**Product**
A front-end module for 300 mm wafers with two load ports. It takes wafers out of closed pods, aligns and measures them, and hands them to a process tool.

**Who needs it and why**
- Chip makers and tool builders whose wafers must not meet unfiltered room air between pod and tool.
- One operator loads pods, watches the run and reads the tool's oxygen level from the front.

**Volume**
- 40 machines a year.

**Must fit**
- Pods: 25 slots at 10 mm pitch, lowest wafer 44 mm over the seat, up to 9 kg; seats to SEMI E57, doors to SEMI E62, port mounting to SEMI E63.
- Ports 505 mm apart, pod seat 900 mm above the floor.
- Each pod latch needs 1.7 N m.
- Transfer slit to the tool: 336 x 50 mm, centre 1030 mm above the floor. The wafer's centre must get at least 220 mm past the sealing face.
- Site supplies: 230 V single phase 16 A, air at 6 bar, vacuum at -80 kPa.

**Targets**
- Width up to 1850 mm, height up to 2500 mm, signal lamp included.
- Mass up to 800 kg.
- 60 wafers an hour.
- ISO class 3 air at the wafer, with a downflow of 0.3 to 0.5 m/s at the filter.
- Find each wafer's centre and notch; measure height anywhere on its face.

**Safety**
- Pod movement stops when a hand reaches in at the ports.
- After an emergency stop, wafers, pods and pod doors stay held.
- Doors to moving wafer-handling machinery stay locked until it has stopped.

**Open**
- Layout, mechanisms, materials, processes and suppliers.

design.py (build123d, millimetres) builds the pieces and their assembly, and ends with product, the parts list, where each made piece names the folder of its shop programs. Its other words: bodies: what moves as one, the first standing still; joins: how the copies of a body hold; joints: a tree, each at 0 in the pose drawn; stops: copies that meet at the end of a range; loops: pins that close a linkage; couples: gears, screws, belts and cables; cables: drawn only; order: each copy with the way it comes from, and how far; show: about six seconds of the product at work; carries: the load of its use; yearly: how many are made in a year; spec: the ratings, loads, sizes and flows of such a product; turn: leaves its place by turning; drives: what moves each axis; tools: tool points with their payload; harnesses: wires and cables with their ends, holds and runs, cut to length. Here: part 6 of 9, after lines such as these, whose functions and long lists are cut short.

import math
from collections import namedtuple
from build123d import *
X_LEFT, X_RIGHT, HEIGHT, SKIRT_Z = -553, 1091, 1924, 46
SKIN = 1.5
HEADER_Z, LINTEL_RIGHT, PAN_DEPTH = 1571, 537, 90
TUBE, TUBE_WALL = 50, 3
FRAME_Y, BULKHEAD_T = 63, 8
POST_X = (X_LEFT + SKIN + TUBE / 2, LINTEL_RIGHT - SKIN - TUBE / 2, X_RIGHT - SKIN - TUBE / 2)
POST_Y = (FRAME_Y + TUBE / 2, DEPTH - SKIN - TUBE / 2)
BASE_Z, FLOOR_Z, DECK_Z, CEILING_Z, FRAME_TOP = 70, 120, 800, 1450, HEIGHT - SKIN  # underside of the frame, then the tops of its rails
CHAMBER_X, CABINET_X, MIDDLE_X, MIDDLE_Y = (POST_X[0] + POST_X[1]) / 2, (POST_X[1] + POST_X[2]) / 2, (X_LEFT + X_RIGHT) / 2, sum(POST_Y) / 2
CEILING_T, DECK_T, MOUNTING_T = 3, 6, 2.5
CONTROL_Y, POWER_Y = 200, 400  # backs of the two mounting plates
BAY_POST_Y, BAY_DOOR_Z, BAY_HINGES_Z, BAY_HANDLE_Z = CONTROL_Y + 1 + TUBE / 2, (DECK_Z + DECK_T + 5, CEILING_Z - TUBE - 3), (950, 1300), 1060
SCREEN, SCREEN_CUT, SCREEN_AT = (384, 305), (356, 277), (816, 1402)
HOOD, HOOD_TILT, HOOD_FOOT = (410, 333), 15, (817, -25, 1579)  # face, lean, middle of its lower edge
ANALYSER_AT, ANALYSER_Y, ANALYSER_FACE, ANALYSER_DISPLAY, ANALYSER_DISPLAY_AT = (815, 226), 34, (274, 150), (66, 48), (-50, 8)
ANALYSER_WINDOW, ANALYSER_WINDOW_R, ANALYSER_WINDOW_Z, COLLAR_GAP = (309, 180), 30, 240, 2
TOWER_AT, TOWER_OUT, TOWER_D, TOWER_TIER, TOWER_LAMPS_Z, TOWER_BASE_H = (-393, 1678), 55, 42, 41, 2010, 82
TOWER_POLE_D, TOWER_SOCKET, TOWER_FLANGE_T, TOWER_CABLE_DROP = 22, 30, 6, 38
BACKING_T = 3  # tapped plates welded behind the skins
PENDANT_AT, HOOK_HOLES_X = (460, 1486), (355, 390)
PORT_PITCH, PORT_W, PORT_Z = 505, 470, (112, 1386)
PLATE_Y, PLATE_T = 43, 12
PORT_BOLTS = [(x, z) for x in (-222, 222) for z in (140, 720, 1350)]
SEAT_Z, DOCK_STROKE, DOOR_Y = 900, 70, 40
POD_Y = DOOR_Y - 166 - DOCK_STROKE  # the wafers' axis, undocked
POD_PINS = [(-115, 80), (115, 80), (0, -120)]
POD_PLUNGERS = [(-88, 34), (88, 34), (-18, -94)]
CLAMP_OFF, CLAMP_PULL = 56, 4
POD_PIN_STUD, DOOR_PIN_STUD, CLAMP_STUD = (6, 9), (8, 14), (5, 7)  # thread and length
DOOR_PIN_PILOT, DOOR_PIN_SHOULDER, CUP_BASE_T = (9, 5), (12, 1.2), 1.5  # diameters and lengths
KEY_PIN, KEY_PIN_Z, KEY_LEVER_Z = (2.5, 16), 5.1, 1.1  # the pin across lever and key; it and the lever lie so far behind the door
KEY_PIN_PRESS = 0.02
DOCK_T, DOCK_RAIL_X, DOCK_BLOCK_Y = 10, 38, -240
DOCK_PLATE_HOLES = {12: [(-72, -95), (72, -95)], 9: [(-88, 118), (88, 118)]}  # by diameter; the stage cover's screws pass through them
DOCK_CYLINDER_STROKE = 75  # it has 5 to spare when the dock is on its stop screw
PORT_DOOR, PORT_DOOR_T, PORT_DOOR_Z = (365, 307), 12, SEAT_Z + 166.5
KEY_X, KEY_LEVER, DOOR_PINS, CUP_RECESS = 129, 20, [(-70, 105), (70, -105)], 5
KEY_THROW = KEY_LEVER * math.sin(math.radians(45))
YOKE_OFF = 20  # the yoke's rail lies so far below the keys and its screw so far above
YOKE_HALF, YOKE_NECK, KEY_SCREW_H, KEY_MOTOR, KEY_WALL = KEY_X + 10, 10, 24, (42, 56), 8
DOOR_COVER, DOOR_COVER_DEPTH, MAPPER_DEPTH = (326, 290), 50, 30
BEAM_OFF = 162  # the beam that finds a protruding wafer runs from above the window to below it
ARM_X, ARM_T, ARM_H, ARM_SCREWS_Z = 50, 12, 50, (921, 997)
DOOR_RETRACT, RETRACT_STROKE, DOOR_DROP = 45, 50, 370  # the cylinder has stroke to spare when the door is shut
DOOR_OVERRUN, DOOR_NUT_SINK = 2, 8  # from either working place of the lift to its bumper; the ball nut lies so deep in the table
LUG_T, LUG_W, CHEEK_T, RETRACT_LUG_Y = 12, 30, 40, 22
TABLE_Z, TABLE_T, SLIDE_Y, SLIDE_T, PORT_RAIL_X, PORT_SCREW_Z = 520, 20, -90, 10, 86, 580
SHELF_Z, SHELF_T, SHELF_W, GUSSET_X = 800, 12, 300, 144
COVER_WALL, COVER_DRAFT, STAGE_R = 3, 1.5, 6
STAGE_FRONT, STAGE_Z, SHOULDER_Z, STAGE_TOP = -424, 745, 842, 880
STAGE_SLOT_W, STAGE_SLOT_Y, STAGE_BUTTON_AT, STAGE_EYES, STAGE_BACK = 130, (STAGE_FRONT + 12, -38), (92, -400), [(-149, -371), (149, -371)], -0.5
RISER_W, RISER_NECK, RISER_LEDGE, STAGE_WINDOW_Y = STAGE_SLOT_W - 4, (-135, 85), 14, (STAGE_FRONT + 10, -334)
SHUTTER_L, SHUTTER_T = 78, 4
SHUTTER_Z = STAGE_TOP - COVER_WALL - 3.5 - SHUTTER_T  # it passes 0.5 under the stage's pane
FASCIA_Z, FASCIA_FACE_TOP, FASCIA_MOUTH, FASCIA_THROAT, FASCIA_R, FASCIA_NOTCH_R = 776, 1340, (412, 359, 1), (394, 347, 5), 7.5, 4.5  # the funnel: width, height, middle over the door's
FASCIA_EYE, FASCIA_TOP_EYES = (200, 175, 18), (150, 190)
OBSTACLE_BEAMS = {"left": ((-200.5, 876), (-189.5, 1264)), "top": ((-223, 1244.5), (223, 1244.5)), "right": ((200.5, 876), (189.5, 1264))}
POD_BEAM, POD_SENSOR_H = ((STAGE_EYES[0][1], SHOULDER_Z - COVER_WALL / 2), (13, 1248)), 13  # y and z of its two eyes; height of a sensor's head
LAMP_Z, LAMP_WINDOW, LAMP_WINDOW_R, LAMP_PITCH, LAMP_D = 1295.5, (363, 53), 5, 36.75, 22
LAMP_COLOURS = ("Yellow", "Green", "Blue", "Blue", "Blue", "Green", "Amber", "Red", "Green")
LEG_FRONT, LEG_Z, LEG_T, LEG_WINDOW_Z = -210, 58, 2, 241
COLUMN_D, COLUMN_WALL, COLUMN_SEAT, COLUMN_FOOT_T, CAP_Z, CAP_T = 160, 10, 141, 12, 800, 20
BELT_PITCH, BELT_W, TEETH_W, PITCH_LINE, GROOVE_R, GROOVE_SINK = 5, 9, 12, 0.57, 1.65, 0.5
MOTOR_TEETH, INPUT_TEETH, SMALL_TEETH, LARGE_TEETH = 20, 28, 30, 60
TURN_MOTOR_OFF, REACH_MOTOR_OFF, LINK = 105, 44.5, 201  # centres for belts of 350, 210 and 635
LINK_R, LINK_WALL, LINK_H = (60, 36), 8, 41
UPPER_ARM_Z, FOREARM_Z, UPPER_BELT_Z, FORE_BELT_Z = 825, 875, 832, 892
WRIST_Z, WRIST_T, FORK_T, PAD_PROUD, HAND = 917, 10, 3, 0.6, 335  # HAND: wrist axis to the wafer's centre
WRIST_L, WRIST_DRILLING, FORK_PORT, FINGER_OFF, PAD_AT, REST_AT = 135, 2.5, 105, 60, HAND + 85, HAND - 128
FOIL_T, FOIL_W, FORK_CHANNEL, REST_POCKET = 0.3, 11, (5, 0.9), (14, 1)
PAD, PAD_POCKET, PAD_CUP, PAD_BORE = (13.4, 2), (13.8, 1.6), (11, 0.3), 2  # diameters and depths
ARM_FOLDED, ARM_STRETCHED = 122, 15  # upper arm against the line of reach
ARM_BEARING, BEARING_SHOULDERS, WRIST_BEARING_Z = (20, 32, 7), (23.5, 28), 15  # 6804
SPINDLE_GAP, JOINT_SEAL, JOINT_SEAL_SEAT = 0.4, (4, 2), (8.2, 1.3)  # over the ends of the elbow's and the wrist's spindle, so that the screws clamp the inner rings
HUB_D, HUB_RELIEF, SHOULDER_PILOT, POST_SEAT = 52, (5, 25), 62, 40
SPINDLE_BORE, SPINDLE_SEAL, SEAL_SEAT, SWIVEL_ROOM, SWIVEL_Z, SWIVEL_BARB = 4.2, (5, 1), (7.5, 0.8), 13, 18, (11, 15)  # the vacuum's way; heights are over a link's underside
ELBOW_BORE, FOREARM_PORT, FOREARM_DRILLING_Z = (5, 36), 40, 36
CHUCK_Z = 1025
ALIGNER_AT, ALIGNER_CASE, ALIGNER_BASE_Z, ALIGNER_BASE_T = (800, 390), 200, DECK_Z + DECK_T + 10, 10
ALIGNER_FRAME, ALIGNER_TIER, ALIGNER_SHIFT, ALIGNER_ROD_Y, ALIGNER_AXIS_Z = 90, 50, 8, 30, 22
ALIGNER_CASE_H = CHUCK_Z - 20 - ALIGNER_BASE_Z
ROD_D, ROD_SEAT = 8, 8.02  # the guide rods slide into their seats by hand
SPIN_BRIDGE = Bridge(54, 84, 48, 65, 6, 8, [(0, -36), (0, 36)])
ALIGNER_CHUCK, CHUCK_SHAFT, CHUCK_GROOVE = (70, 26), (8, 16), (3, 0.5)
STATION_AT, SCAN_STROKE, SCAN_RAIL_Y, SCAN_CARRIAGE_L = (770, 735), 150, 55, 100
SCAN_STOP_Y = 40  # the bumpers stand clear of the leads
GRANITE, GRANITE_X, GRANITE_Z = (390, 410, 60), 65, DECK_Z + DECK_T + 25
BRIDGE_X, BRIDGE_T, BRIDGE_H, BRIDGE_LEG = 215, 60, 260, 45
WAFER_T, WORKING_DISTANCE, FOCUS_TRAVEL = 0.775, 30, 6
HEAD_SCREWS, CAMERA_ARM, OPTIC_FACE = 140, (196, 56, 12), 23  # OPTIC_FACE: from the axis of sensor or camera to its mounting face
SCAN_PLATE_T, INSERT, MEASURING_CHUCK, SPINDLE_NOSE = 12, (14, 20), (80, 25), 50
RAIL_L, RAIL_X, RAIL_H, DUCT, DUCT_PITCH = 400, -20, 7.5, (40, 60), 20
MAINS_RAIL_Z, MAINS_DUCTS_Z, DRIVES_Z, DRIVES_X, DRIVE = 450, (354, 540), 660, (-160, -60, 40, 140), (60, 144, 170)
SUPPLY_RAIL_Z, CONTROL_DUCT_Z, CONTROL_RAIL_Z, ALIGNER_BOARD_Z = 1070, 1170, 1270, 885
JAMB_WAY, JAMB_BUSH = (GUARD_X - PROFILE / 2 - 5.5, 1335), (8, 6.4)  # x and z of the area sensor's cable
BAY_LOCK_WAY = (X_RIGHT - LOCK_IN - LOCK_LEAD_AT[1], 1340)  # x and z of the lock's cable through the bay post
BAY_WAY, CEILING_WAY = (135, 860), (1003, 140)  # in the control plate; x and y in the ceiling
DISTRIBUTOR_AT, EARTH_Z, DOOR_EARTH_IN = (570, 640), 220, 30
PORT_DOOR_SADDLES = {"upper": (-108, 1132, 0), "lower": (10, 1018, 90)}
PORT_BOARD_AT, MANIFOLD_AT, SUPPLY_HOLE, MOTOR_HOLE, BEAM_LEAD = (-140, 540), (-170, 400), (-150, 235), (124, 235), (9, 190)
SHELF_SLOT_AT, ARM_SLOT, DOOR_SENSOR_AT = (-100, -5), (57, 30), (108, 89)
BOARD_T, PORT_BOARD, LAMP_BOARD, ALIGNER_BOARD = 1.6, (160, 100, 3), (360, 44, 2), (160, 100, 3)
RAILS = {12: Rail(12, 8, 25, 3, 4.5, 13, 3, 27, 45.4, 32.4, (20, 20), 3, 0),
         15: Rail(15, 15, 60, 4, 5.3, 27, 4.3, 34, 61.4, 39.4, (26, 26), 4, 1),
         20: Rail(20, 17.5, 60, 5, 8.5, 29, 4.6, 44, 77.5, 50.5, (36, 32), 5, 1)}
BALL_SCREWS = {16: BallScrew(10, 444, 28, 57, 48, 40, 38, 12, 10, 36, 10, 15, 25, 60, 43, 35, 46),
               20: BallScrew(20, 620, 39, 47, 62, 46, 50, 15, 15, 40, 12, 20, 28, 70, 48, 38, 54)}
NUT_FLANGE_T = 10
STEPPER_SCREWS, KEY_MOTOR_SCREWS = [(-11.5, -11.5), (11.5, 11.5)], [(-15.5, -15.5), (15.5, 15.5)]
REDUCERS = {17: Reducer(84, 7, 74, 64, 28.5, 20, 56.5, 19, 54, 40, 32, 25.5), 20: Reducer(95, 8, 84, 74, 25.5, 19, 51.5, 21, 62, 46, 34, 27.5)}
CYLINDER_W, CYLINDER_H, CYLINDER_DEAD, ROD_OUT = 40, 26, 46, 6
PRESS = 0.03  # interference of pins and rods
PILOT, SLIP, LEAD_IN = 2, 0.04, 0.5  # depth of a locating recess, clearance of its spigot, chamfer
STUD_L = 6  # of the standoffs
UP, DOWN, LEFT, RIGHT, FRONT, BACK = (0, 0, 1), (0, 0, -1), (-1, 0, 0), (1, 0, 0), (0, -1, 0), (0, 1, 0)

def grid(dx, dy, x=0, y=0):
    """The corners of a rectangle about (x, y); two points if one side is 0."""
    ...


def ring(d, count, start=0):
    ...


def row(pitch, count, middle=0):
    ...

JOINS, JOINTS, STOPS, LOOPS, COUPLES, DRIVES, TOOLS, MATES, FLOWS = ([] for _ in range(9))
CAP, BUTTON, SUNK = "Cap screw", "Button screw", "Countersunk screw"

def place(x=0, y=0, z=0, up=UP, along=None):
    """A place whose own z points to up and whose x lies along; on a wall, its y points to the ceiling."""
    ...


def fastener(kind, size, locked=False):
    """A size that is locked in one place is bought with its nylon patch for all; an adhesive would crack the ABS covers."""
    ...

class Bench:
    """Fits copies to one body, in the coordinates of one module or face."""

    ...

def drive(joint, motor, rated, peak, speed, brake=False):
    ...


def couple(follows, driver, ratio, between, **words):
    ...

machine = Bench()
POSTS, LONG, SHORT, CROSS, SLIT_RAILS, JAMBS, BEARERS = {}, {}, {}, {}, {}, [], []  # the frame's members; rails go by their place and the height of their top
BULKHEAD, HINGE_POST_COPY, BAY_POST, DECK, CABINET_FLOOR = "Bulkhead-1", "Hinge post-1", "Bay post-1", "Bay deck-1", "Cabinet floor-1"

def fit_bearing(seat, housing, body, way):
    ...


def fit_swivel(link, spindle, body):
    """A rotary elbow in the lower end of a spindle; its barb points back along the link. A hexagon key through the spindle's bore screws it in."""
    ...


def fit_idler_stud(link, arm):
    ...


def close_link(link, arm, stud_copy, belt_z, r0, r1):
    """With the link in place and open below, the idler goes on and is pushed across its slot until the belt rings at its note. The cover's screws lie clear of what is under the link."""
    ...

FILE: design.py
def fit_arm(column, cap, output):
    """x is the line of reach. Both belts run round a pulley that stands on the link before, so the fork keeps its heading.
    Each link comes down without idler and cover: its belt has 5 mm of slack, and a hand leads it from below over the standing pulley's taper."""
    seat = column.at(z=CAP_Z + CAP_T)
    shoulder = seat.put("Shoulder pulley")
    seat.screws(CAP, 4, ring(78, 3), [shoulder], cap, UPPER_BELT_Z + TEETH_W - CAP_Z - CAP_T, bite=6)
    column.at(z=CAP_Z).joint("reach", "hinge", DOWN, [0, ARM_FOLDED - ARM_STRETCHED])
    upper = column.turn(ARM_FOLDED).on("reach")
    fore = upper.at(LINK).turn(-2 * ARM_FOLDED).on("elbow")
    hand = fore.at(LINK).turn(ARM_FOLDED).on("wrist")
    hub_z, roof, width = CAP_Z - REDUCERS[17].flange_t + REDUCERS[17].out_z, UPPER_ARM_Z + LINK_H, ARM_BEARING[2]
    hub = upper.at(z=hub_z).put("Shoulder hub")
    group = upper.aside()
    arm = group.at(z=UPPER_ARM_Z).put("Upper arm")
    post = group.at(LINK, 0, roof).put("Elbow post")
    group.at(LINK, 0, roof).screws(SUNK, 3, ring(62, 3), [post], arm, 4)
    rings = [fit_bearing(group.at(LINK, 0, roof - LINK_WALL), post, "elbow", DOWN)]
    group.at(LINK, 0, roof - LINK_WALL + width).on("elbow").put("Elbow sleeve")
    rings.append(fit_bearing(group.at(LINK, 0, FORE_BELT_Z + TEETH_W - width), post, "elbow", UP))
    elbow = group.at(LINK, 0, UPPER_BELT_Z).on("elbow").put("Elbow spindle", DOWN, 90, press=rings)
    group.at(70, 0, roof - LINK_WALL, DOWN).turn(90).saddle("upper arm", arm)
    stud_copy = fit_idler_stud(group.at(z=UPPER_ARM_Z), arm)
    couple("elbow", "reach", LARGE_TEETH / SMALL_TEETH, [elbow, shoulder], belt=group.at(z=UPPER_BELT_Z).belt("Link belt"), planet=True)
    fit_swivel(group.at(z=UPPER_ARM_Z), elbow, "elbow")
    upper.fit(group, "upper arm", UP, 60)
    spots, boss = ring(REDUCERS[17].out_circle, 6, 30), FORE_BELT_Z + TEETH_W + PILOT
    upper.at(z=hub_z).screws(CAP, 3, spots, [arm, hub], output, roof - hub_z, 3, 5)
    upper.at(z=hub_z, up=DOWN).bore(hub, "counterbore", spots, 0, *HUB_RELIEF)
    close_link(upper.at(z=UPPER_ARM_Z), arm, stud_copy, UPPER_BELT_Z - UPPER_ARM_Z, *LINK_R)
    upper.at(LINK, 0, roof).joint("elbow", "hinge", UP, [0, 2 * (ARM_FOLDED - ARM_STRETCHED)])
    seal_z = (SPINDLE_GAP - JOINT_SEAL_SEAT[1]) / 2
    fore.at(z=boss + seal_z).put("Joint seal")
    group = fore.aside()
    arm = group.at(z=FOREARM_Z).put("Forearm")
    seat = group.at(LINK, 0, FOREARM_Z + WRIST_BEARING_Z)
    rings = [fit_bearing(seat, arm, "wrist", UP)]
    seat.at(z=width).put("Wrist spacer")
    seat.at(z=width).on("wrist").put("Wrist sleeve")
    rings.append(fit_bearing(group.at(LINK, 0, FOREARM_Z + LINK_H - width), arm, "wrist", UP))
    wrist = group.at(LINK, 0, FOREARM_Z).on("wrist").put("Wrist spindle", DOWN, 60, press=rings)
    stud_copy = fit_idler_stud(group.at(z=FOREARM_Z), arm)
    couple("wrist", "elbow", SMALL_TEETH / LARGE_TEETH, [wrist, post], belt=group.at(LINK, 0, FORE_BELT_Z).turn(180).belt("Link belt"), planet=True)
    group.at(FOREARM_PORT, 0, FORE_BELT_Z + TEETH_W, DOWN).studs("Push-in elbow", [(0, 0)], arm, 5, 4)
    mouth = group.at(-LINK_R[1], 0, FOREARM_Z + FOREARM_DRILLING_Z, LEFT)  # of the vacuum drilling
    mouth.bore(arm, "clear", [(0, 0)], 0, WRIST_DRILLING, LINK_R[1] + FOREARM_PORT)
    mouth.at(z=-4.2).set_screw(3, 4, arm, 4.2, "Vacuum plug")
    fit_swivel(group.at(z=FOREARM_Z), wrist, "wrist")
    fore.fit(group, "forearm", UP, 60)
    fore.at(z=boss).screws(CAP, 3, ring(13, 4, 45), [arm], elbow, FOREARM_Z + LINK_H - boss, 3, 9)
    close_link(fore.at(z=FOREARM_Z), arm, stud_copy, FORE_BELT_Z - FOREARM_Z, *LINK_R[::-1])
    fore.at(LINK, 0, FOREARM_Z + LINK_H).joint("wrist", "hinge", DOWN, [0, ARM_FOLDED - ARM_STRETCHED])
    hand.at(z=FOREARM_Z + LINK_H + PILOT + seal_z).put("Joint seal")
    hand_block = hand.at(z=WRIST_Z).put("Wrist block")
    hand.at(z=FOREARM_Z + LINK_H + PILOT).screws(CAP, 3, ring(13, 4, 45), [hand_block], wrist, WRIST_T + 1 - PILOT, bite=9)
    hand.at(WRIST_L - 4, 0, WRIST_Z + WRIST_T / 2, RIGHT).set_screw(3, 4, hand_block, 4, "Vacuum plug")
    seat = hand.at(z=WRIST_Z + WRIST_T)
    seat.at(FORK_PORT, 0, -SEAL_SEAT[1] / 2).put("Spindle seal")
    group = seat.aside()
    fork = group.put("Wafer fork")
    group.put("Fork foil", DOWN, 20, glue=[fork])
    group.bore("Fork foil-1", "clear", [(FORK_PORT, 0)], FOIL_T, 3, FOIL_T)
    pads = group.at(z=FORK_T - REST_POCKET[1]).spread("Wafer rest", grid(0, 2 * FINGER_OFF, REST_AT), UP, 20, glue=[fork])
    for side, y in zip(("right", "left"), row(2 * FINGER_OFF, 2)):
        sub = group.at(PAD_AT, y, FORK_T + PAD_PROUD).aside()
        pads = [*pads, sub.put("Vacuum pad")]
        sub.at(z=-PAD[1] / 2).put("Pad ring", UP, 10, snap=pads[-1:], press=[fork])
        group.fit(sub, f"{side} pad", UP, 20)
    seat.fit(group, "fork", UP, 40)
    seat.dowels(3, 10, grid(0, 48, FORK_PORT), fork, hand_block, FORK_T)
    clamp = seat.at(FORK_PORT, 0, FORK_T).put("Fork clamp")
    seat.screws(BUTTON, 4, grid(36, 48, FORK_PORT), [clamp, fork], hand_block, FORK_T + 3)
    seat.at(HAND, 0, FORK_T + PAD_PROUD).put("Wafer", UP, 20, rests=pads)
    FLOWS.append({"of": "vacuum", "bar": -0.8, "in": hand.point(z=FOREARM_Z + LINK_H - 10), "out": seat.point(PAD_AT, FINGER_OFF, FORK_T - 1.5)})
    TOOLS.append({"on": fork, "at": seat.point(HAND, 0, FORK_T), "payload_kg": 0.13})
    TOOLS.append({"on": hand_block, "at": seat.point(FORK_PORT), "payload_kg": 2.75})


def fit_stepper(face, wall, wall_t, slide, nut_copy):
    """A lead screw stepper on z = 0, held by screws from behind its wall."""
    motor = face.unit("Stepper case", "Stepper screw", f"{slide} screw", UP, 65)
    face.at(up=DOWN).screws(CAP, 2.5, STEPPER_SCREWS, [wall], motor[0], wall_t, bite=6 if wall_t > 5 else 4)
    face.joint(f"{slide} screw", "hinge", UP)
    couple(f"{slide} screw", slide, -180, [motor[1], nut_copy], unit=True)
    drive(slide, motor, 45, 60, 30)


def fit_aligner():
    deck = machine.at(*ALIGNER_AT, DECK_Z + DECK_T)
    legs = deck.standoffs(5, 10, [(-85, -85), (-85, 85), (140, 0)], DECK)  # three points, to level it
    table = deck.at(z=10).aside()  # both tiers are built on a bench, and go in by the bay door's opening
    base = table.put("Aligner base")
    floor = machine.at(*ALIGNER_AT, ALIGNER_BASE_Z + ALIGNER_BASE_T)
    tier, under = table.at(z=ALIGNER_BASE_T), base
    for joint in ("aligner x", "aligner y"):
        moving = tier.on(joint)
        group = moving.aside()
        slide = group.put("Aligner slide")
        group.at(z=ALIGNER_AXIS_Z, up=LEFT).spread("Ball bush", grid(2 * ALIGNER_ROD_Y, 0), press=[slide])
        nut_copy = group.at(5, 0, ALIGNER_AXIS_Z).put("Stepper nut", DOWN, 30)
        group.at(5, 0, ALIGNER_AXIS_Z + 8).screws(CAP, 3, grid(0, 18), [slide], nut_copy, ALIGNER_TIER - ALIGNER_AXIS_Z - 8, 4, 9)
        frame = tier.put("Aligner frame")
        tier.screws(SUNK, 4, [(-19, 0), (19, -20), (19, 20)], [frame], under, 6)
        face = tier.at(ALIGNER_FRAME / 2, 0, ALIGNER_AXIS_Z, RIGHT)
        fit_stepper(face, frame, 10, joint, nut_copy)
        face.at(up=DOWN).bore(frame, "clear", STEPPER_SCREWS, ALIGNER_FRAME, 5.5, 10)  # way of the key
        face.bore(slide, "counterbore", [(x, -y) for x, y in STEPPER_SCREWS if y < 0], -10 - ALIGNER_SHIFT, 5.5, 3)  # room for the upper head
        moving.fit(group, joint, UP, 60)
        tier.at(z=ALIGNER_AXIS_Z, up=LEFT).spread("Guide rod", grid(2 * ALIGNER_ROD_Y, 0), UP, ALIGNER_FRAME + 5)
        for side, way in ((-1, FRONT), (1, BACK)):
            tier.at(5 - ALIGNER_FRAME / 2, side * (ALIGNER_ROD_Y + ROD_D / 2), ALIGNER_AXIS_Z, way).set_screw(4, 8, frame, (ALIGNER_FRAME - ROD_D) / 2 - ALIGNER_ROD_Y)
        tier.at(z=ALIGNER_AXIS_Z).joint(joint, "slide", RIGHT, [-ALIGNER_SHIFT, ALIGNER_SHIFT])
        STOPS.extend({"joint": joint, "at": end, "between": [slide, frame]} for end in (-ALIGNER_SHIFT, ALIGNER_SHIFT))
        tier, under = moving.at(z=ALIGNER_TIER).turn(90), slide
    deck.fit(table, "aligner table", [(0, 0, 20), (450, 0, 0)])
    deck.at(z=10).screw_on(CAP, 5, legs, [base], ALIGNER_BASE_T, bite=6)
    tier = Bench(tier.origin, tier.body).turn(-90)
    group = tier.at(z=SPIN_BRIDGE.height).aside()
    bridge = group.at(z=-SPIN_BRIDGE.height).put("Spin motor bridge")
    motor = group.unit("Spin motor case", "Spin motor shaft", "aligner spin", DOWN, SPIN_BRIDGE.height + 30)
    group.screws(SUNK, 3, grid(31, 31), [bridge], motor[0], SPIN_BRIDGE.wall, bite=5)
    group.joint("aligner spin", "hinge", UP)
    drive("aligner spin", motor, 0.3, 0.4, 360)
    tier.fit(group, "aligner spindle", UP, 70)
    tier.screws(CAP, 4, SPIN_BRIDGE.screws, [bridge], under, SPIN_BRIDGE.foot)
    top = machine.at(*ALIGNER_AT, CHUCK_Z)
    top.at(z=CHUCK_SHAFT[1] - ALIGNER_CHUCK[1] + SEAL_SEAT[1] / 2).on("aligner spin").put("Spindle seal")
    chuck = top.on("aligner spin").put("Aligner chuck")
    top.at(0, 3.5, -19, BACK).on("aligner spin").set_screw(4, 8, chuck, 9)
    group = floor.at(z=ALIGNER_CASE_H - ALIGNER_BASE_T).aside()
    case = group.put("Aligner case")
    lid = group.put("Aligner lid", weld=[case])
    top.fit(group, "aligner case", UP, 220)
    for way, side, wall in ((FRONT, -1, case), (BACK, 1, lid)):
        floor.at(0, side * (ALIGNER_CASE / 2 - SKIN), -ALIGNER_BASE_T / 2, way).screws(BUTTON, 3, [(-60, 0)], [wall], base, SKIN)
    post = floor.at(180).put("Edge sensor post")
    sensor = top.at(180).put("Edge sensor")
    top.at(180, 0, -45).screws(CAP, 3, grid(0, 21), [sensor], post, 5)
    floor.at(180).screws(CAP, 4, grid(0, 42), [post], base, 8)
    TOOLS.append({"on": chuck, "at": top.point(), "payload_kg": 0.13})


def fit_inserts(face, spots, stone):
    face.bore(stone, "clear", spots, 0, *INSERT)
    return dict(zip(spots, face.spread("Granite insert", spots, UP, 30, glue=[stone])))

def fit_station():
    r = RAILS[15]
    deck = machine.at(*STATION_AT, DECK_Z + DECK_T)
    spots = [(GRANITE_X - GRANITE[0] / 2 + 25, 0), *grid(0, 270, GRANITE_X + GRANITE[0] / 2 - 25)]  # three points, so that the deck can't twist the stone
    mounts = dict(zip(spots, deck.studs("Isolator", spots, DECK, 6, STUD_L)))
    top = machine.at(*STATION_AT, GRANITE_Z + GRANITE[2])
    group = top.aside()
    bridge = group.at(BRIDGE_X, up=LEFT).put("Granite bridge")
    feet = fit_inserts(group.at(up=DOWN), grid(0, GRANITE[1] - BRIDGE_LEG, BRIDGE_X), bridge)
    head = fit_inserts(group.at(BRIDGE_X - BRIDGE_T / 2, 0, BRIDGE_H - 40, LEFT), grid(HEAD_SCREWS, 0), bridge)
    base = group.at(GRANITE_X, 0, -GRANITE[2]).put("Granite base", DOWN)
    group.at(up=DOWN).screw_on(CAP, 6, feet, [base], GRANITE[2], sink=20)
    inserts = fit_inserts(group, [(SCAN_STROKE / 2, -80), *grid(200, 0, SCAN_STROKE / 2, 80)], base)
    top.fit(group, "granite", UP, 100)
    top.at(z=-GRANITE[2]).screw_on(CAP, 6, mounts, [base], GRANITE[2], sink=20)
    top.at(45, 15 - GRANITE[1] / 2).turn(90).saddle("granite", base)
    plate = top.at(SCAN_STROKE / 2).put("Scan plate")
    top.screw_on(CAP, 6, inserts, [plate], SCAN_PLATE_T, sink=6.5)
    bed = top.at(SCAN_STROKE / 2, 0, SCAN_PLATE_T)
    blocks = {y: bed.at(0, y).guide("Scan rail", plate, "scan", [-SCAN_STROKE / 2])[0] for y in row(2 * SCAN_RAIL_Y, 2)}
    slide = top.at(z=SCAN_PLATE_T).on("scan")
    motor = bed.step([bed.add("Scan magnet track"), slide.add("Scan coil")])
    bed.screws(CAP, 3, grid(220, 52), [motor[0]], plate, 6)
    bed.joint("scan", "slide", RIGHT, [0, SCAN_STROKE])
    drive("scan", motor, 40, 120, 300)
    seat = slide.at(z=r.top)
    carriage = seat.put("Scan carriage")
    for y, guide_copy in blocks.items():
        seat.screws(CAP, r.tap, grid(*r.holes, y=y), [carriage], guide_copy, 12, 5, 5)
    seat.screws(CAP, 4, grid(50, 0), [carriage], motor[1], 12, 5, 5)
    for turn, at in ((180, 0), (0, SCAN_STROKE)):
        bed.at(0, SCAN_STOP_Y).turn(turn).at((SCAN_CARRIAGE_L + SCAN_STROKE) / 2).end_stop("Wide stop block", plate, "scan", at, carriage, SCAN_PLATE_T)
    motor = seat.at(z=12).unit("Spindle case", "Spindle rotor", "measuring spin")
    seat.at(z=12).screws(CAP, 4, grid(72, 72), [motor[0]], carriage, 8)
    seat.at(z=40).joint("measuring spin", "hinge", UP)
    drive("measuring spin", motor, 1, 3, 1800)
    face = machine.at(*STATION_AT, CHUCK_Z).on("measuring spin")
    face.at(z=SEAL_SEAT[1] / 2 - MEASURING_CHUCK[1]).put("Spindle seal")
    chuck = face.put("Measuring chuck")
    face.at(z=-MEASURING_CHUCK[1]).screws(CAP, 4, ring(34, 3), [chuck], motor[1], MEASURING_CHUCK[1], 7)
    TOOLS.append({"on": chuck, "at": face.point(), "payload_kg": 0.13})
    wall = top.at(BRIDGE_X - BRIDGE_T / 2, 0, BRIDGE_H - 40, LEFT)
    group = wall.aside()
    plate, optics = group.put("Head plate"), Bench(place(*STATION_AT, CHUCK_Z + WAFER_T + WORKING_DISTANCE), "frame", group.steps)
    side = group.at(OPTIC_FACE, 8, 12, RIGHT, UP)
    arm = side.put("Camera arm")
    group.at(OPTIC_FACE + CAMERA_ARM[2] / 2, 8, 12, DOWN).screws(CAP, 4, grid(0, 36), [plate], arm, 12, 5, 9)
    group.at(0, 8, 12, DOWN).screws(CAP, 4, grid(0, 36), [plate], optics.at(SCAN_STROKE).put("Sensor head", BACK), 12, 5, 5)
    side.screws(CAP, 4, grid(0, 36, SCAN_STROKE + OPTIC_FACE), [arm], optics.turn(-90).put("Camera", LEFT), CAMERA_ARM[2], 5, 5)
    wall.fit(group, "sensor head", UP, 100)
    wall.screw_on(CAP, 6, head, [], 12)


def fit_rail(face, plate, z, devices):
    """A top-hat rail with its devices, each at its x."""
    seat = face.at(RAIL_X, z)
    rail = seat.put("DIN rail")
    seat.screws(BUTTON, 4, grid(RAIL_L - 40, 0), [rail], plate, 1)
    for piece, x in devices:
        face.at(x, z, RAIL_H).put(piece, snap=[rail])


def fit_duct(face, plate, z):
    seat = face.at(RAIL_X, z)
    seat.screws(BUTTON, 4, grid(RAIL_L - 40, 0), [seat.put("Cable duct")], plate, SKIN)


def fit_board(seat, piece, size, base):
    legs = seat.standoffs(3, 10, grid(size[0] - 10, size[1] - 10), base)
    seat.at(z=10).screw_on(BUTTON, 3, legs, [seat.at(z=10).put(piece)], BOARD_T)


def fit_electrics():
    plate = machine.at(CABINET_X, CONTROL_Y, DECK_Z + DECK_T).put("Control plate", RIGHT, 640)
    machine.at(CABINET_X, CONTROL_Y - 20, DECK_Z + DECK_T).screws(BUTTON, 5, grid(400, 0), [plate], DECK, MOUNTING_T, bite=DECK_T + 2)
    for x in POST_X[1:]:
        machine.at(x, CONTROL_Y - 20, CEILING_Z - TUBE, DOWN).screws(BUTTON, 5, [(0, 0)], [plate], CROSS[x, CEILING_Z], MOUNTING_T)
    face = machine.at(CABINET_X, CONTROL_Y - MOUNTING_T, 0, FRONT)
    fit_rail(face, plate, CONTROL_RAIL_Z, [("Controller", -140), ("IO module", -40), ("IO module", 40), ("Safety relay", 120)])
    fit_rail(face, plate, SUPPLY_RAIL_Z, [("Feed terminals", -160), ("Pressure sensor", -100), ("Circuit protector", -20), ("Power supply", 60), ("Network switch", 140)])
    fit_duct(face, plate, CONTROL_DUCT_Z)
    face.at(*BAY_WAY).put("Cable grommet", snap=[plate])
    machine.at(POST_X[2] - TUBE / 2, POST_Y[0], DECK_Z + 45, LEFT).saddle("post", POSTS[POST_X[2], POST_Y[0]])
    fit_board(face.at(0, ALIGNER_BOARD_Z), "Aligner board", ALIGNER_BOARD, plate)
    top = machine.at(CABINET_X, CONTROL_Y, CEILING_Z - TUBE)
    liner = top.put("Bay liner", LEFT, X_RIGHT - X_LEFT)
    top.at(0, TUBE / 2, up=DOWN).screws(BUTTON, 5, grid(380, 0), [liner], SHORT[CONTROL_Y, CEILING_Z], 1)
    face.bore(plate, "clear", [(BAY_LOCK_WAY[0] - CABINET_X, BAY_LOCK_WAY[1])], 0, 14, MOUNTING_T)
    for side, way in ((-1, FRONT), (1, BACK)):
        seat = machine.at(BAY_LOCK_WAY[0], BAY_POST_Y + side * TUBE / 2, BAY_LOCK_WAY[1], way)
        seat.bore(BAY_POST, "clear", [(0, 0)], 0, JAMB_BUSH[0], TUBE_WALL)
        seat.put("Jamb bush", snap=[BAY_POST])
    seat = machine.at(*DISTRIBUTOR_AT, FLOOR_Z + SKIN)
    seat.at(up=DOWN).screws(BUTTON, 4, grid(0, 40), [CABINET_FLOOR], seat.put("Distributor"), SKIN)
    group = machine.aside()
    plate = group.at(CABINET_X, POWER_Y, FLOOR_Z + SKIN).put("Power plate")
    face = group.at(CABINET_X, POWER_Y - MOUNTING_T, 0, FRONT)
    fit_rail(face, plate, MAINS_RAIL_Z, [("Line filter", -200), ("Main breaker", -140), ("Terminal block", -80), ("Contactor", -20), *[("Branch breaker", x) for x in row(2 * DUCT_PITCH, 4, 100)]])
    for z in MAINS_DUCTS_Z:
        fit_duct(face, plate, z)
    for x in DRIVES_X:
        face.at(x, DRIVES_Z).screws(BUTTON, 4, grid(0, DRIVE[1] + 12), [face.at(x, DRIVES_Z).put("Servo drive")], plate, 4)
    back = group.at(CABINET_X - 165, POWER_Y, 280, BACK)
    back.screws(BUTTON, 4, grid(78, 0), [back.put("Dump valve")], plate, 3)
    back = group.at(CABINET_X + 50, POWER_Y, 238, BACK)
    back.screws(BUTTON, 4, grid(282, 180), [back.put("Computer")], plate, 3)
    machine.fit(group, "power plate", FRONT, 460)
    machine.at(CABINET_X, POWER_Y, DECK_Z - TUBE / 2, FRONT).screws(BUTTON, 5, grid(300, 0), [plate], SHORT[POWER_Y, DECK_Z], MOUNTING_T)
    machine.at(CABINET_X, POWER_Y + TUBE / 2, FLOOR_Z).screws(BUTTON, 5, grid(430, 0), [plate, CABINET_FLOOR], SHORT[POWER_Y, FLOOR_Z], MOUNTING_T + SKIN, way=[(0, 0, 50), (0, 600, 0)])
    floor = machine.at(z=FLOOR_Z)
    group = machine.at(ANALYSER_AT[0], ANALYSER_Y).aside()
    bracket = group.at(z=FLOOR_Z + SKIN).put("Analyser bracket")
    for turn in (0, 180):
        group.at(z=ANALYSER_WINDOW_Z, up=FRONT).turn(turn).put("Analyser collar", weld=[bracket])
    machine.fit(group, "analyser bracket", FRONT, 260)
    floor.at(ANALYSER_AT[0], 175, SKIN, DOWN).screws(BUTTON, 5, [(-70, 40), (70, 40), (0, -40)], [CABINET_FLOOR], bracket, SKIN)
    face = machine.at(ANALYSER_AT[0], ANALYSER_Y, ANALYSER_AT[1], FRONT)
    analyser, *_ = face.step([face.add(piece) for piece in ("Oxygen analyser", "Analyser display", "Analyser flow meter", "Analyser trim")], UP, 280)
    face.screws(BUTTON, 4, grid(ANALYSER_FACE[0] - 22, 60, y=-10), [analyser], bracket, 4)


def fit_cylinder(seat, name, base, joint, stroke, out):
    """A cylinder whose rod points along x and stands out by so much; gives the cylinder, its rod and the place of the rod's tip."""
    tip = seat.at(ROD_OUT + out, 0, CYLINDER_H / 2).on(joint)
    cylinder, rod = seat.step([seat.add(f"{name} cylinder"), tip.add(f"{name} rod")], UP, 40)
    seat.screws(CAP, 4, [(-7, 14), (7 - CYLINDER_DEAD - stroke, -14)], [cylinder], base, CYLINDER_H, 4.5, 9)
    drive(joint, (cylinder, rod), 150, 158, 70)
    return cylinder, rod, tip.at(up=RIGHT)


def fit_port_door(face, port):
    """The door with its keys and their drive; z = 0 is its face. Gives the door and the standoffs of its cover."""
    yoke_joint, r = f"{port} latch", RAILS[12]
    door = face.put("Port door")
    face.at(*DOOR_SENSOR_AT).put("Door sensor window", glue=[door])
    face.at(z=-CUP_RECESS).spread("Suction cup", DOOR_PINS)
    recess, tail = face.at(z=-CUP_RECESS), -DOOR_PIN_PILOT[1] - DOOR_PIN_STUD[1]
    for (x, y), pin in zip(DOOR_PINS, recess.spread("Door pin", DOOR_PINS)):
        recess.thread(pin, DOOR_PIN_STUD[0], -DOOR_PIN_PILOT[1], tail, spot=(x, y))
        face.at(x, y, -PORT_DOOR_T, DOWN).put("Pin nut")
        recess.at(x, y, tail, DOWN, RIGHT if x > 0 else LEFT).studs("Push-in elbow", [(0, 0)], pin, 5, 4)
    back = face.at(z=-PORT_DOOR_T, up=DOWN, along=LEFT)
    for name, (x, z, turn) in PORT_DOOR_SADDLES.items():
        back.at(-x, z - PORT_DOOR_Z).turn(turn).saddle(f"{port} {name}", door)
    seat = back.at(-DOOR_SENSOR_AT[0], DOOR_SENSOR_AT[1])
    seat.screws(CAP, 3, [(11, 0)], [seat.put("Door sensor")], door, 6, bite=6)
    back.spread("Key bush", grid(2 * KEY_X, 0), press=[door])
    for x, side in ((-KEY_X, "right"), (KEY_X, "left")):
        joint = f"{port} {side} key"
        back.at(x).joint(joint, "hinge", UP)
        face.at(-x).turn(90).on(joint).put("Latch key")
        hub = back.at(x, 0, KEY_LEVER_Z).on(joint)
        lever = hub.put("Key lever")
        back.at(x, 9, KEY_PIN_Z, BACK).bore(lever, "ream", [(0, 0)], 0, KEY_PIN[0] - KEY_PIN_PRESS, 22)
        back.at(x, -KEY_PIN[1] / 2, KEY_PIN_Z, BACK).on(joint).put(fastener("Dowel", "{}x{}".format(*KEY_PIN)), UP, 25, press=[lever])
        hub.at(-KEY_THROW, -KEY_THROW).put("Lever pin", press=[lever])
        LOOPS.append({"between": [yoke_joint, joint], "type": "slot", "at": hub.point(-KEY_THROW, -KEY_THROW, r.top), "axis": hub.way(UP), "along": hub.way(BACK)})
    stroke = round(2 * KEY_THROW, 2)
    guide_copy, = back.at(0, -YOKE_OFF).guide("Yoke rail", door, yoke_joint, [-KEY_THROW])
    back.at(0, -YOKE_OFF).joint(yoke_joint, "slide", RIGHT, [0, stroke])
    seat = back.at(-KEY_THROW, 0, r.top).on(yoke_joint)
    group = seat.aside()
    yoke = group.put("Key yoke")
    nut_copy = group.at(0, YOKE_OFF, KEY_SCREW_H - r.top, DOWN).put("Key motor nut", DOWN)
    group.at(0, YOKE_OFF, 3, DOWN).screws(CAP, 3, grid(0, 18), [yoke], nut_copy, 3, bite=9)
    seat.fit(group, yoke_joint, UP, 30)
    seat.screws(BUTTON, r.tap, grid(*r.holes, y=-YOKE_OFF), [yoke], guide_copy, 3, bite=3)
    foot = back.at(KEY_THROW + YOKE_NECK + KEY_WALL, YOKE_OFF)
    group = foot.aside()
    bracket, wall = group.put("Key motor bracket"), group.at(z=KEY_SCREW_H, up=RIGHT)
    motor = wall.unit("Key motor case", "Key motor screw", f"{yoke_joint} screw", UP, 65)
    wall.at(up=DOWN).screws(CAP, 3, KEY_MOTOR_SCREWS, [bracket], motor[0], KEY_WALL, bite=4.5)
    wall.joint(f"{yoke_joint} screw", "hinge", UP)
    couple(f"{yoke_joint} screw", yoke_joint, -180, [motor[1], nut_copy], unit=True)
    drive(yoke_joint, motor, 280, 380, 14)  # 1.98 N m on each key at the ends of its turn; SEMI E62 asks 1.7
    back.fit(group, f"{port} key motor", RIGHT, 24)
    foot.screws(CAP, 4, grid(0, 26, -22), [bracket], door, 5, bite=7)
    pin = back.at(-KEY_THROW - YOKE_HALF - 3, -YOKE_OFF)
    pin.bore(door, "ream", [(0, 0)], 0, 6 - PRESS, 8.5)
    ends = {0: pin.at(z=-8).put(fastener("Dowel", "6x24"), press=[door]), stroke: bracket}
    STOPS.extend({"joint": yoke_joint, "at": at, "between": [yoke, stop]} for at, stop in ends.items())
    return door, back.standoffs(4, DOOR_COVER_DEPTH, [*grid(DOOR_COVER[0] - 30, 0, y=DOOR_COVER[1] / 2 - 15), (0, 15 - DOOR_COVER[1] / 2)], door)


def fit_port(port, x_port):
    s, r = BALL_SCREWS[16], RAILS[15]
    lift, retract, dock, clamp, rotor = (f"{port} {word}" for word in ("door lift", "door retract", "dock", "clamp", "door screw"))
    site = machine.at(x_port)
    bench = site.aside()
    front, rear = bench.at(0, PLATE_Y, 0, FRONT), bench.at(0, PLATE_Y, 0, BACK)
    plate = front.at(0, PORT_DOOR_Z).put("Port plate")
    pockets = front.at(0, PORT_DOOR_Z, 6 - PLATE_T)
    for y in row(2 * BEAM_OFF, 2):
        sensor = pockets.at(0, y).put("Beam sensor", DOWN, 20)
        pockets.at(11, y, up=DOWN).screws(SUNK, 3, [(0, 0)], [sensor], plate, 4, bite=4)

    # Door lift
    block_z, wide = TABLE_Z + TABLE_T + 35, RAILS[20]
    runner, = front.at(PORT_RAIL_X, block_z - DOOR_DROP / 2 - DOOR_OVERRUN).turn(90).guide("Door lift rail", plate, lift, [DOOR_DROP / 2 + DOOR_OVERRUN], nipples=(-1,))
    axis = bench.at(0, PLATE_Y - s.axis, PORT_SCREW_Z)
    screw, nut_copy, coupling, _ = axis.at(up=DOWN).ball_screw(16, plate, lift, rotor, PORT_SCREW_Z - TABLE_Z - DOOR_NUT_SINK, DOWN, "Door lift coupling", (-s.journal_l - 3, DOWN))
    bracket = axis.at(z=85).put("Door motor bracket")
    rear.screws(CAP, 5, grid(54, 0, y=PORT_SCREW_Z + 79), [plate], bracket, PLATE_T, 5.5)
    motor = axis.at(z=85).turn(180).servo("Door lift motor", bracket, rotor)
    JOINS.append([coupling, motor[1], "clamp"])
    low, high = -DOOR_DROP - DOOR_OVERRUN, DOOR_OVERRUN
    axis.joint(lift, "slide", UP, [low, high], after={retract: DOOR_RETRACT})
    couple(rotor, lift, -360 / s.lead, [screw, nut_copy], unit=True)
    drive(lift, motor, 180, 540, 250, True)
    group = bench.on(lift).aside()
    table = group.at(z=TABLE_Z).put("Door lift table")
    cheek = group.at(PORT_RAIL_X, PLATE_Y - wide.top, block_z, FRONT, UP).put("Door lift cheek", RIGHT)
    foot = group.at(PORT_RAIL_X, PLATE_Y - wide.top - CHEEK_T / 2, TABLE_Z + TABLE_T, DOWN)
    foot.dowels(6, 20, grid(30, 0), table, cheek, TABLE_T)
    foot.screws(CAP, 8, grid(0, 20), [table], cheek, TABLE_T, 9)
    bench.fit(group, f"{port} lift table", FRONT, 80)
    front.at(PORT_RAIL_X, block_z, wide.top).turn(90).on(lift).screws(CAP, wide.tap, grid(*wide.holes), [cheek], runner, CHEEK_T, 6, 6)
    axis.at(z=TABLE_Z + DOOR_NUT_SINK - PORT_SCREW_Z, up=DOWN).on(lift).screws(CAP, 5, [ring(s.circle, 8)[k] for k in (0, 1, 3, 4)], [nut_copy], table, NUT_FLANGE_T, bite=10)
    front.at(56, TABLE_Z + low).turn(-90).end_stop("Wide stop block", plate, lift, low, table, PLATE_T)
    front.at(PORT_RAIL_X, block_z + 35 + high).turn(90).end_stop("Wide stop block", plate, lift, high, cheek, PLATE_T)

    # Door retract, arms and door
    top = bench.at(0, SLIDE_Y, TABLE_Z + TABLE_T).on(lift)
    blocks = {x: top.at(x, DOOR_RETRACT / 2).turn(90).guide("Retract rail", table, retract, [-DOOR_RETRACT / 2])[0] for x in row(2 * DOCK_RAIL_X, 2)}
    spare = RETRACT_STROKE - DOOR_RETRACT
    cylinder, rod, tip = fit_cylinder(top.at(0, RETRACT_LUG_Y - ROD_OUT - spare).turn(90), "Retract", table, retract, RETRACT_STROKE, spare)
    STOPS.append({"joint": retract, "at": DOOR_RETRACT, "between": [rod, cylinder]})
    top.joint(retract, "slide", BACK, [0, DOOR_RETRACT])
    seat = top.at(z=r.top).on(retract)
    slide = seat.put("Door slide")
    for x, guide_copy in blocks.items():
        seat.screws(CAP, r.tap, grid(*r.holes, x), [slide], guide_copy, SLIDE_T, 5, 5)
    tip.screws(CAP, 6, [(0, 0)], [slide], rod, LUG_T)
    arms = {x: seat.at(x, -SLIDE_Y, SLIDE_T, RIGHT).put("Door arm", RIGHT, 200) for x in row(2 * ARM_X, 2)}
    for x, arm in arms.items():
        seat.at(z=SLIDE_T).screws(CAP, 6, grid(0, 54, x), [arm], slide, ARM_H, bite=10)
    face = bench.at(0, DOOR_Y, PORT_DOOR_Z, FRONT).on(retract)
    group = face.aside()
    door, legs = fit_port_door(group, port)
    face.fit(group, f"{port} door", UP, 80)
    for x, arm in arms.items():
        face.at(z=-PORT_DOOR_T).screws(SUNK, 4, [(x, z - PORT_DOOR_Z) for z in ARM_SCREWS_Z], [door], arm, PORT_DOOR_T)
    top.at(DOCK_RAIL_X + 1, -35).turn(-90).stop_screw(table, retract, 0, slide)  # the cylinder stalls here, and leaves arms and door unloaded
    back = face.at(z=-PORT_DOOR_T - DOOR_COVER_DEPTH, up=DOWN, along=LEFT)
    group = back.aside()
    cover = group.at(z=SKIN).put("Door cover")
    edge = group.at(0, DOOR_COVER[1] / 2, -MAPPER_DEPTH, BACK, RIGHT).turn(180)
    edge.at(up=DOWN).screws(BUTTON, 3, grid(36, 0), [cover], edge.put("Mapping sensor"), SKIN)
    back.fit(group, f"{port} door cover", UP, 60)
    back.screw_on(BUTTON, 4, legs, [cover], SKIN)
    MATES.append([door, "port door", face.point(), FRONT])

    # Shelf and dock
    gussets = {x: bench.at(x, PLATE_Y, SHELF_Z, RIGHT).put("Shelf gusset", LEFT) for x in row(2 * GUSSET_X, 2)}
    for x, gusset in gussets.items():
        rear.screws(CAP, 6, grid(0, 100, -x, SHELF_Z - 85), [plate], gusset, PLATE_T, 6.5)
    shelf = bench.at(z=SHELF_Z).put("Port shelf")
    rear.dowels(6, 20, grid(120, 0, y=SHELF_Z + SHELF_T / 2), plate, shelf, PLATE_T)
    for x, gusset in gussets.items():
        bench.at(z=SHELF_Z).screws(CAP, 6, grid(0, 160, x, -75), [shelf], gusset, SHELF_T, 6.5)
    top = bench.at(z=SHELF_Z + SHELF_T)
    blocks = {x: top.at(x, DOCK_BLOCK_Y + DOCK_STROKE / 2).turn(90).guide("Short guide rail", shelf, dock, [-DOCK_STROKE / 2])[0] for x in row(2 * DOCK_RAIL_X, 2)}
    cylinder, rod, tip = fit_cylinder(top.at(0, DOCK_BLOCK_Y + DOCK_CYLINDER_STROKE).turn(-90), "Dock", shelf, dock, DOCK_CYLINDER_STROKE, DOCK_CYLINDER_STROKE)
    STOPS.append({"joint": dock, "at": 0, "between": [rod, cylinder]})
    top.at(0, DOCK_BLOCK_Y).joint(dock, "slide", BACK, [0, DOCK_STROKE])
    seat = top.at(z=r.top).on(dock)
    riser = seat.at(0, POD_Y).put("Dock riser")
    for x, guide_copy in blocks.items():
        seat.screws(CAP, r.tap, grid(*r.holes, x, DOCK_BLOCK_Y), [riser], guide_copy, 8, bite=5)
    tip.screws(CAP, 6, [(0, 0)], [riser], rod, LUG_T)
    top.at(0, POD_Y + RISER_NECK[1] + RISER_LEDGE + DOCK_STROKE).turn(90).stop_screw(shelf, dock, DOCK_STROKE, riser, SHELF_T)
    top.at(0, -385).screws(BUTTON, 4, grid(66, 0), [top.at(0, -385).put("Tag reader")], shelf, 4)
    bench.at(0, POD_Y, SHUTTER_Z).on(dock).spread("Dock shutter", [(0, RISER_NECK[0] - SHUTTER_L / 2), (0, RISER_NECK[1] + SHUTTER_L / 2)], glue=[riser])
    # A beam on each side runs from the fascia's top eye through the pod's place to the eye in the stage
    (low_y, low_z), (high_y, high_z) = POD_BEAM
    rise = (high_z - low_z) / (high_y - low_y)
    top.studs("Pod sensor", [(x, low_y - (low_z - SHELF_Z - SHELF_T - POD_SENSOR_H) / rise) for x, _ in STAGE_EYES], shelf, 4, STUD_L)
    front.at(0, high_z + (PLATE_Y - POD_SENSOR_H - high_y) * rise).turn(180).studs("Pod emitter", grid(2 * FASCIA_TOP_EYES[0], 0)[::-1], plate, 4, STUD_L)
    for ends in OBSTACLE_BEAMS.values():
        for piece, here, there in zip(("Obstacle sensor", "Obstacle emitter"), ends, ends[::-1]):
            aim = 90 * round(math.atan2(here[0] - there[0], there[1] - here[1]) / (math.pi / 2))
            front.at(*here).turn(aim).studs(piece, [(0, 0)], plate, 4, STUD_L)
    front.at(*MANIFOLD_AT).screws(CAP, 4, grid(0, 82), [front.at(*MANIFOLD_AT).put("Valve manifold")], plate, 16, bite=9)
    fit_board(front.at(*PORT_BOARD_AT).turn(90), "Port board", PORT_BOARD, plate)
    legs = front.at(0, LAMP_Z).standoffs(3, 25, [(-172, -16), (172, -16), (18, 16)], plate)
    front.at(0, LAMP_Z, 25).screw_on(BUTTON, 3, legs, [front.at(0, LAMP_Z, 25).put("Lamp board")], BOARD_T)
    site.fit(bench, f"load port {port}", FRONT, 150)
    site.at(0, PLATE_Y + PLATE_T, 0, FRONT).screws(CAP, 8, PORT_BOLTS, [plate], BULKHEAD, PLATE_T, bite=BULKHEAD_T)

    # Dock plate
    seat = site.at(0, POD_Y, SEAT_Z).on(dock)
    group = seat.aside()
    top = group.put("Dock plate")
    group.studs("Pod pin", POD_PINS, top, 6, 9)
    group.studs("Pod plunger", POD_PLUNGERS, top, 10, 16)
    under = group.at(0, CLAMP_OFF, -DOCK_T)
    cylinder = under.unit("Clamp cylinder", "Clamp rod", clamp, DOWN, 20)
    under.screws(CAP, 3, [(-10, -10), (10, 10)], [top], cylinder[0], DOCK_T, 4)
    under.at(z=DOCK_T - 1).on(clamp).studs("Clamp bolt", [(0, 0)], cylinder[1], 5, 7)
    under.joint(clamp, "screw", DOWN, [0, 90], pitch=4 * CLAMP_PULL)
    drive(clamp, cylinder, 0.15, 0.2, 180)
    spots = [(50, -125), (-40, 55)]  # two dowels under the plate find a hole and a slot in the riser
    seat.dowel_seats(riser, spots, -DOCK_T, 6, 7)
    for spot in spots:
        peg = group.at(*spot, -DOCK_T, DOWN)
        peg.bore(top, "ream", [(0, 0)], 0, 6 - PRESS, 6.5)
        peg.at(z=-6).put(fastener("Dowel", "6x12"), UP, 20, press=[top])
    seat.fit(group, f"{port} dock plate", UP, 60)
    seat.at(z=-DOCK_T).screws(CAP, 6, grid(60, 0, y=-125), [top], riser, DOCK_T, 6.5)
    seat.at(z=-DOCK_T).screws(SUNK, 4, grid(112, 0, y=68), [top], riser, DOCK_T)
    TOOLS.append({"on": top, "at": seat.point(), "payload_kg": 9})
    MATES.append([top, "load port", seat.point(), UP])
    fit_port_covers(site, port, plate, shelf)


def fit_port_covers(site, port, plate, shelf):
    front, depth = site.at(0, PLATE_Y, 0, FRONT), PLATE_Y - COVER_WALL
    legs = front.standoffs(4, depth, grid(438, 0, y=1257) + grid(350, 0, y=805), plate)
    group = site.at(0, 0, 0, FRONT).aside()
    fascia = group.at(0, PORT_DOOR_Z).put("Port fascia")
    for i, j in grid(2, 2):  # eyes in the corners of the window
        group.at(i * FASCIA_EYE[0], PORT_DOOR_Z + (FASCIA_MOUTH[2] + FASCIA_THROAT[2]) / 2 + j * FASCIA_EYE[1], -FASCIA_EYE[2], (-i, -j, 0.5), (j, -i, 0)).bore(fascia, "clear", [(0, 0)], 5, 7, 11)
    for x, deep, lean, d in zip(FASCIA_TOP_EYES, (POD_BEAM[1][0], FASCIA_EYE[2]), (1, 0.5), (6, 5)):
        group.at(0, POD_BEAM[1][1], -deep, (0, -1, lean)).bore(fascia, "clear", grid(2 * x, 0), 6, d, 12)
    lamps = group.at(0, LAMP_Z, -COVER_WALL)
    panel = lamps.put("Lamp panel", DOWN, glue=[fascia])
    for colour, x in zip(LAMP_COLOURS, row(LAMP_PITCH, len(LAMP_COLOURS))):
        lamps.at(x).put(f"{colour} lens", glue=[panel])
    site.fit(group, f"{port} fascia", [(0, -40, 0), (0, 0, 160), (0, -450, 0)])
    front.at(z=depth).screw_on(BUTTON, 4, legs, [fascia], COVER_WALL)
    legs = front.standoffs(4, depth, grid(442, 409, y=470.5), plate)
    group = site.aside()
    leg = group.at(z=LEG_Z).put("Leg cover")
    group.at(0, LEG_FRONT + LEG_T, LEG_WINDOW_Z, FRONT).put("Handoff sensor", DOWN, glue=[leg])
    site.fit(group, f"{port} leg cover", FRONT, 260)
    front.at(z=depth).screw_on(BUTTON, 4, legs, [leg], LEG_T)
    # The stage cover slides on under the dock plate, and its screws go down through that plate's holes
    top, height = site.at(0, POD_Y, SHELF_Z + SHELF_T), STAGE_TOP - COVER_WALL - SHELF_Z - SHELF_T
    fore, aft = (top.standoffs(4, length, spots, shelf) for length, spots in zip((height, height - COVER_WALL), DOCK_PLATE_HOLES.values()))
    filler = site.at(z=STAGE_TOP - 2 * COVER_WALL).put("Slot filler", [(0, 0, 2), (-240, 0, 0), (0, 0, 60), (0, -450, 0)])
    group = site.aside()
    cover = group.at(z=STAGE_Z).put("Stage cover")
    group.at(0, sum(STAGE_WINDOW_Y) / 2, STAGE_TOP - COVER_WALL).put("Stage window", DOWN, 150, glue=[cover])
    group.at(*STAGE_BUTTON_AT, STAGE_TOP).put("Access button", press=[cover])
    site.fit(group, f"{port} stage cover", [(0, 0, 2), (0, STAGE_FRONT - 20, 0)])
    top.at(z=height).screw_on(BUTTON, 4, fore, [cover], COVER_WALL)
    top.at(z=height - COVER_WALL).screw_on(BUTTON, 4, aft, [cover, filler], 2 * COVER_WALL)
    under = site.at(0, -295, SHELF_Z, DOWN)
    legs = under.standoffs(4, 50, [(-125, -55), (125, -55), (0, 75)], shelf)
    sheet = site.at(z=SHELF_Z - 50).put("Stage pan", DOWN)
    under.at(z=50).screw_on(BUTTON, 4, legs, [sheet], SKIN)


def fit_screen(face, sheet):
    case, glass = face.unit("Screen case", "Screen glass", face.body)
    JOINS.append([glass, case, "glue"])
    face.at(up=DOWN).screws(BUTTON, 4, grid(SCREEN_CUT[0] + 14, 200), [sheet], case, SKIN, bite=6.5)


def fit_control(face, head, behind, grip, d=22, pitch=1):
    """A head from the front, and what screws onto it behind a panel that is grip thick."""
    face.thread(face.put(head), d, 0, -10, pitch)
    face.thread(face.at(z=-grip).put(behind, DOWN, 35), d, -grip, -grip - 5, pitch, male=False)


def fit_front():
    group = machine.at(0, 0, 0, FRONT).aside()
    lintel = group.at((X_LEFT + LINTEL_RIGHT) / 2, (PORT_Z[1] + HEADER_Z) / 2).put("Lintel panel")
    fit_control(group.at(*PENDANT_AT), "Pendant socket", "Panel nut", SKIN)
    group.at(*PENDANT_AT).put("Pendant socket cap", snap=["Pendant socket-1"])
    machine.fit(group, "lintel", FRONT, 120)
    for x, way, post in ((X_LEFT + SKIN, LEFT, POST_X[0]), (LINTEL_RIGHT - SKIN, RIGHT, POST_X[1])):
        machine.at(x, PAN_DEPTH - 12, 1510, way).screws(BUTTON, 5, grid(0, 80), [lintel], POSTS[post, POST_Y[0]], SKIN)
    group, tilt = machine.aside(), math.radians(HOOD_TILT)
    header = group.at(MIDDLE_X, 0, (HEADER_Z + 1 + HEIGHT) / 2, FRONT).put("Header panel")
    backing = group.at(TOWER_AT[0], SKIN, TOWER_AT[1] - TOWER_CABLE_DROP, BACK).put("Tower backing", weld=[header])
    face = group.at(*HOOD_FOOT, (0, -math.cos(tilt), -math.sin(tilt)), RIGHT).at(0, HOOD[1] / 2)
    fit_screen(face, face.put("Screen hood", weld=[header]))  # TIG welded and dressed before coating
    tower = group.at(TOWER_AT[0], -TOWER_OUT)
    parts = [tower.at(0, TOWER_OUT, TOWER_AT[1]).add("Tower bracket"), tower.at(z=TOWER_AT[1]).add("Tower pole"), tower.at(z=TOWER_LAMPS_Z).add("Tower base")]
    parts += [tower.at(z=TOWER_LAMPS_Z + k * TOWER_TIER).add(piece) for k, piece in enumerate(("Blue tier", "Green tier", "Amber tier", "Red tier", "Tower buzzer"))]
    tower.step(parts, FRONT)
    seat = group.at(TOWER_AT[0], SKIN, TOWER_AT[1], FRONT)
    for spots, sink in ((grid(42, 0, y=9), 0), ([(0, -72)], 40)):
        seat.screws(BUTTON, 5, spots, [parts[0], header], backing, SKIN + TOWER_FLANGE_T + sink, sink, 5, wall=BACKING_T)
    machine.fit(group, "header", FRONT, 120)
    for x, way, post in ((X_LEFT + SKIN, LEFT, POST_X[0]), (X_RIGHT - SKIN, RIGHT, POST_X[2])):
        machine.at(x, PAN_DEPTH - 12, 1740, way).screws(BUTTON, 5, grid(0, 240), [header], POSTS[post, POST_Y[0]], SKIN)
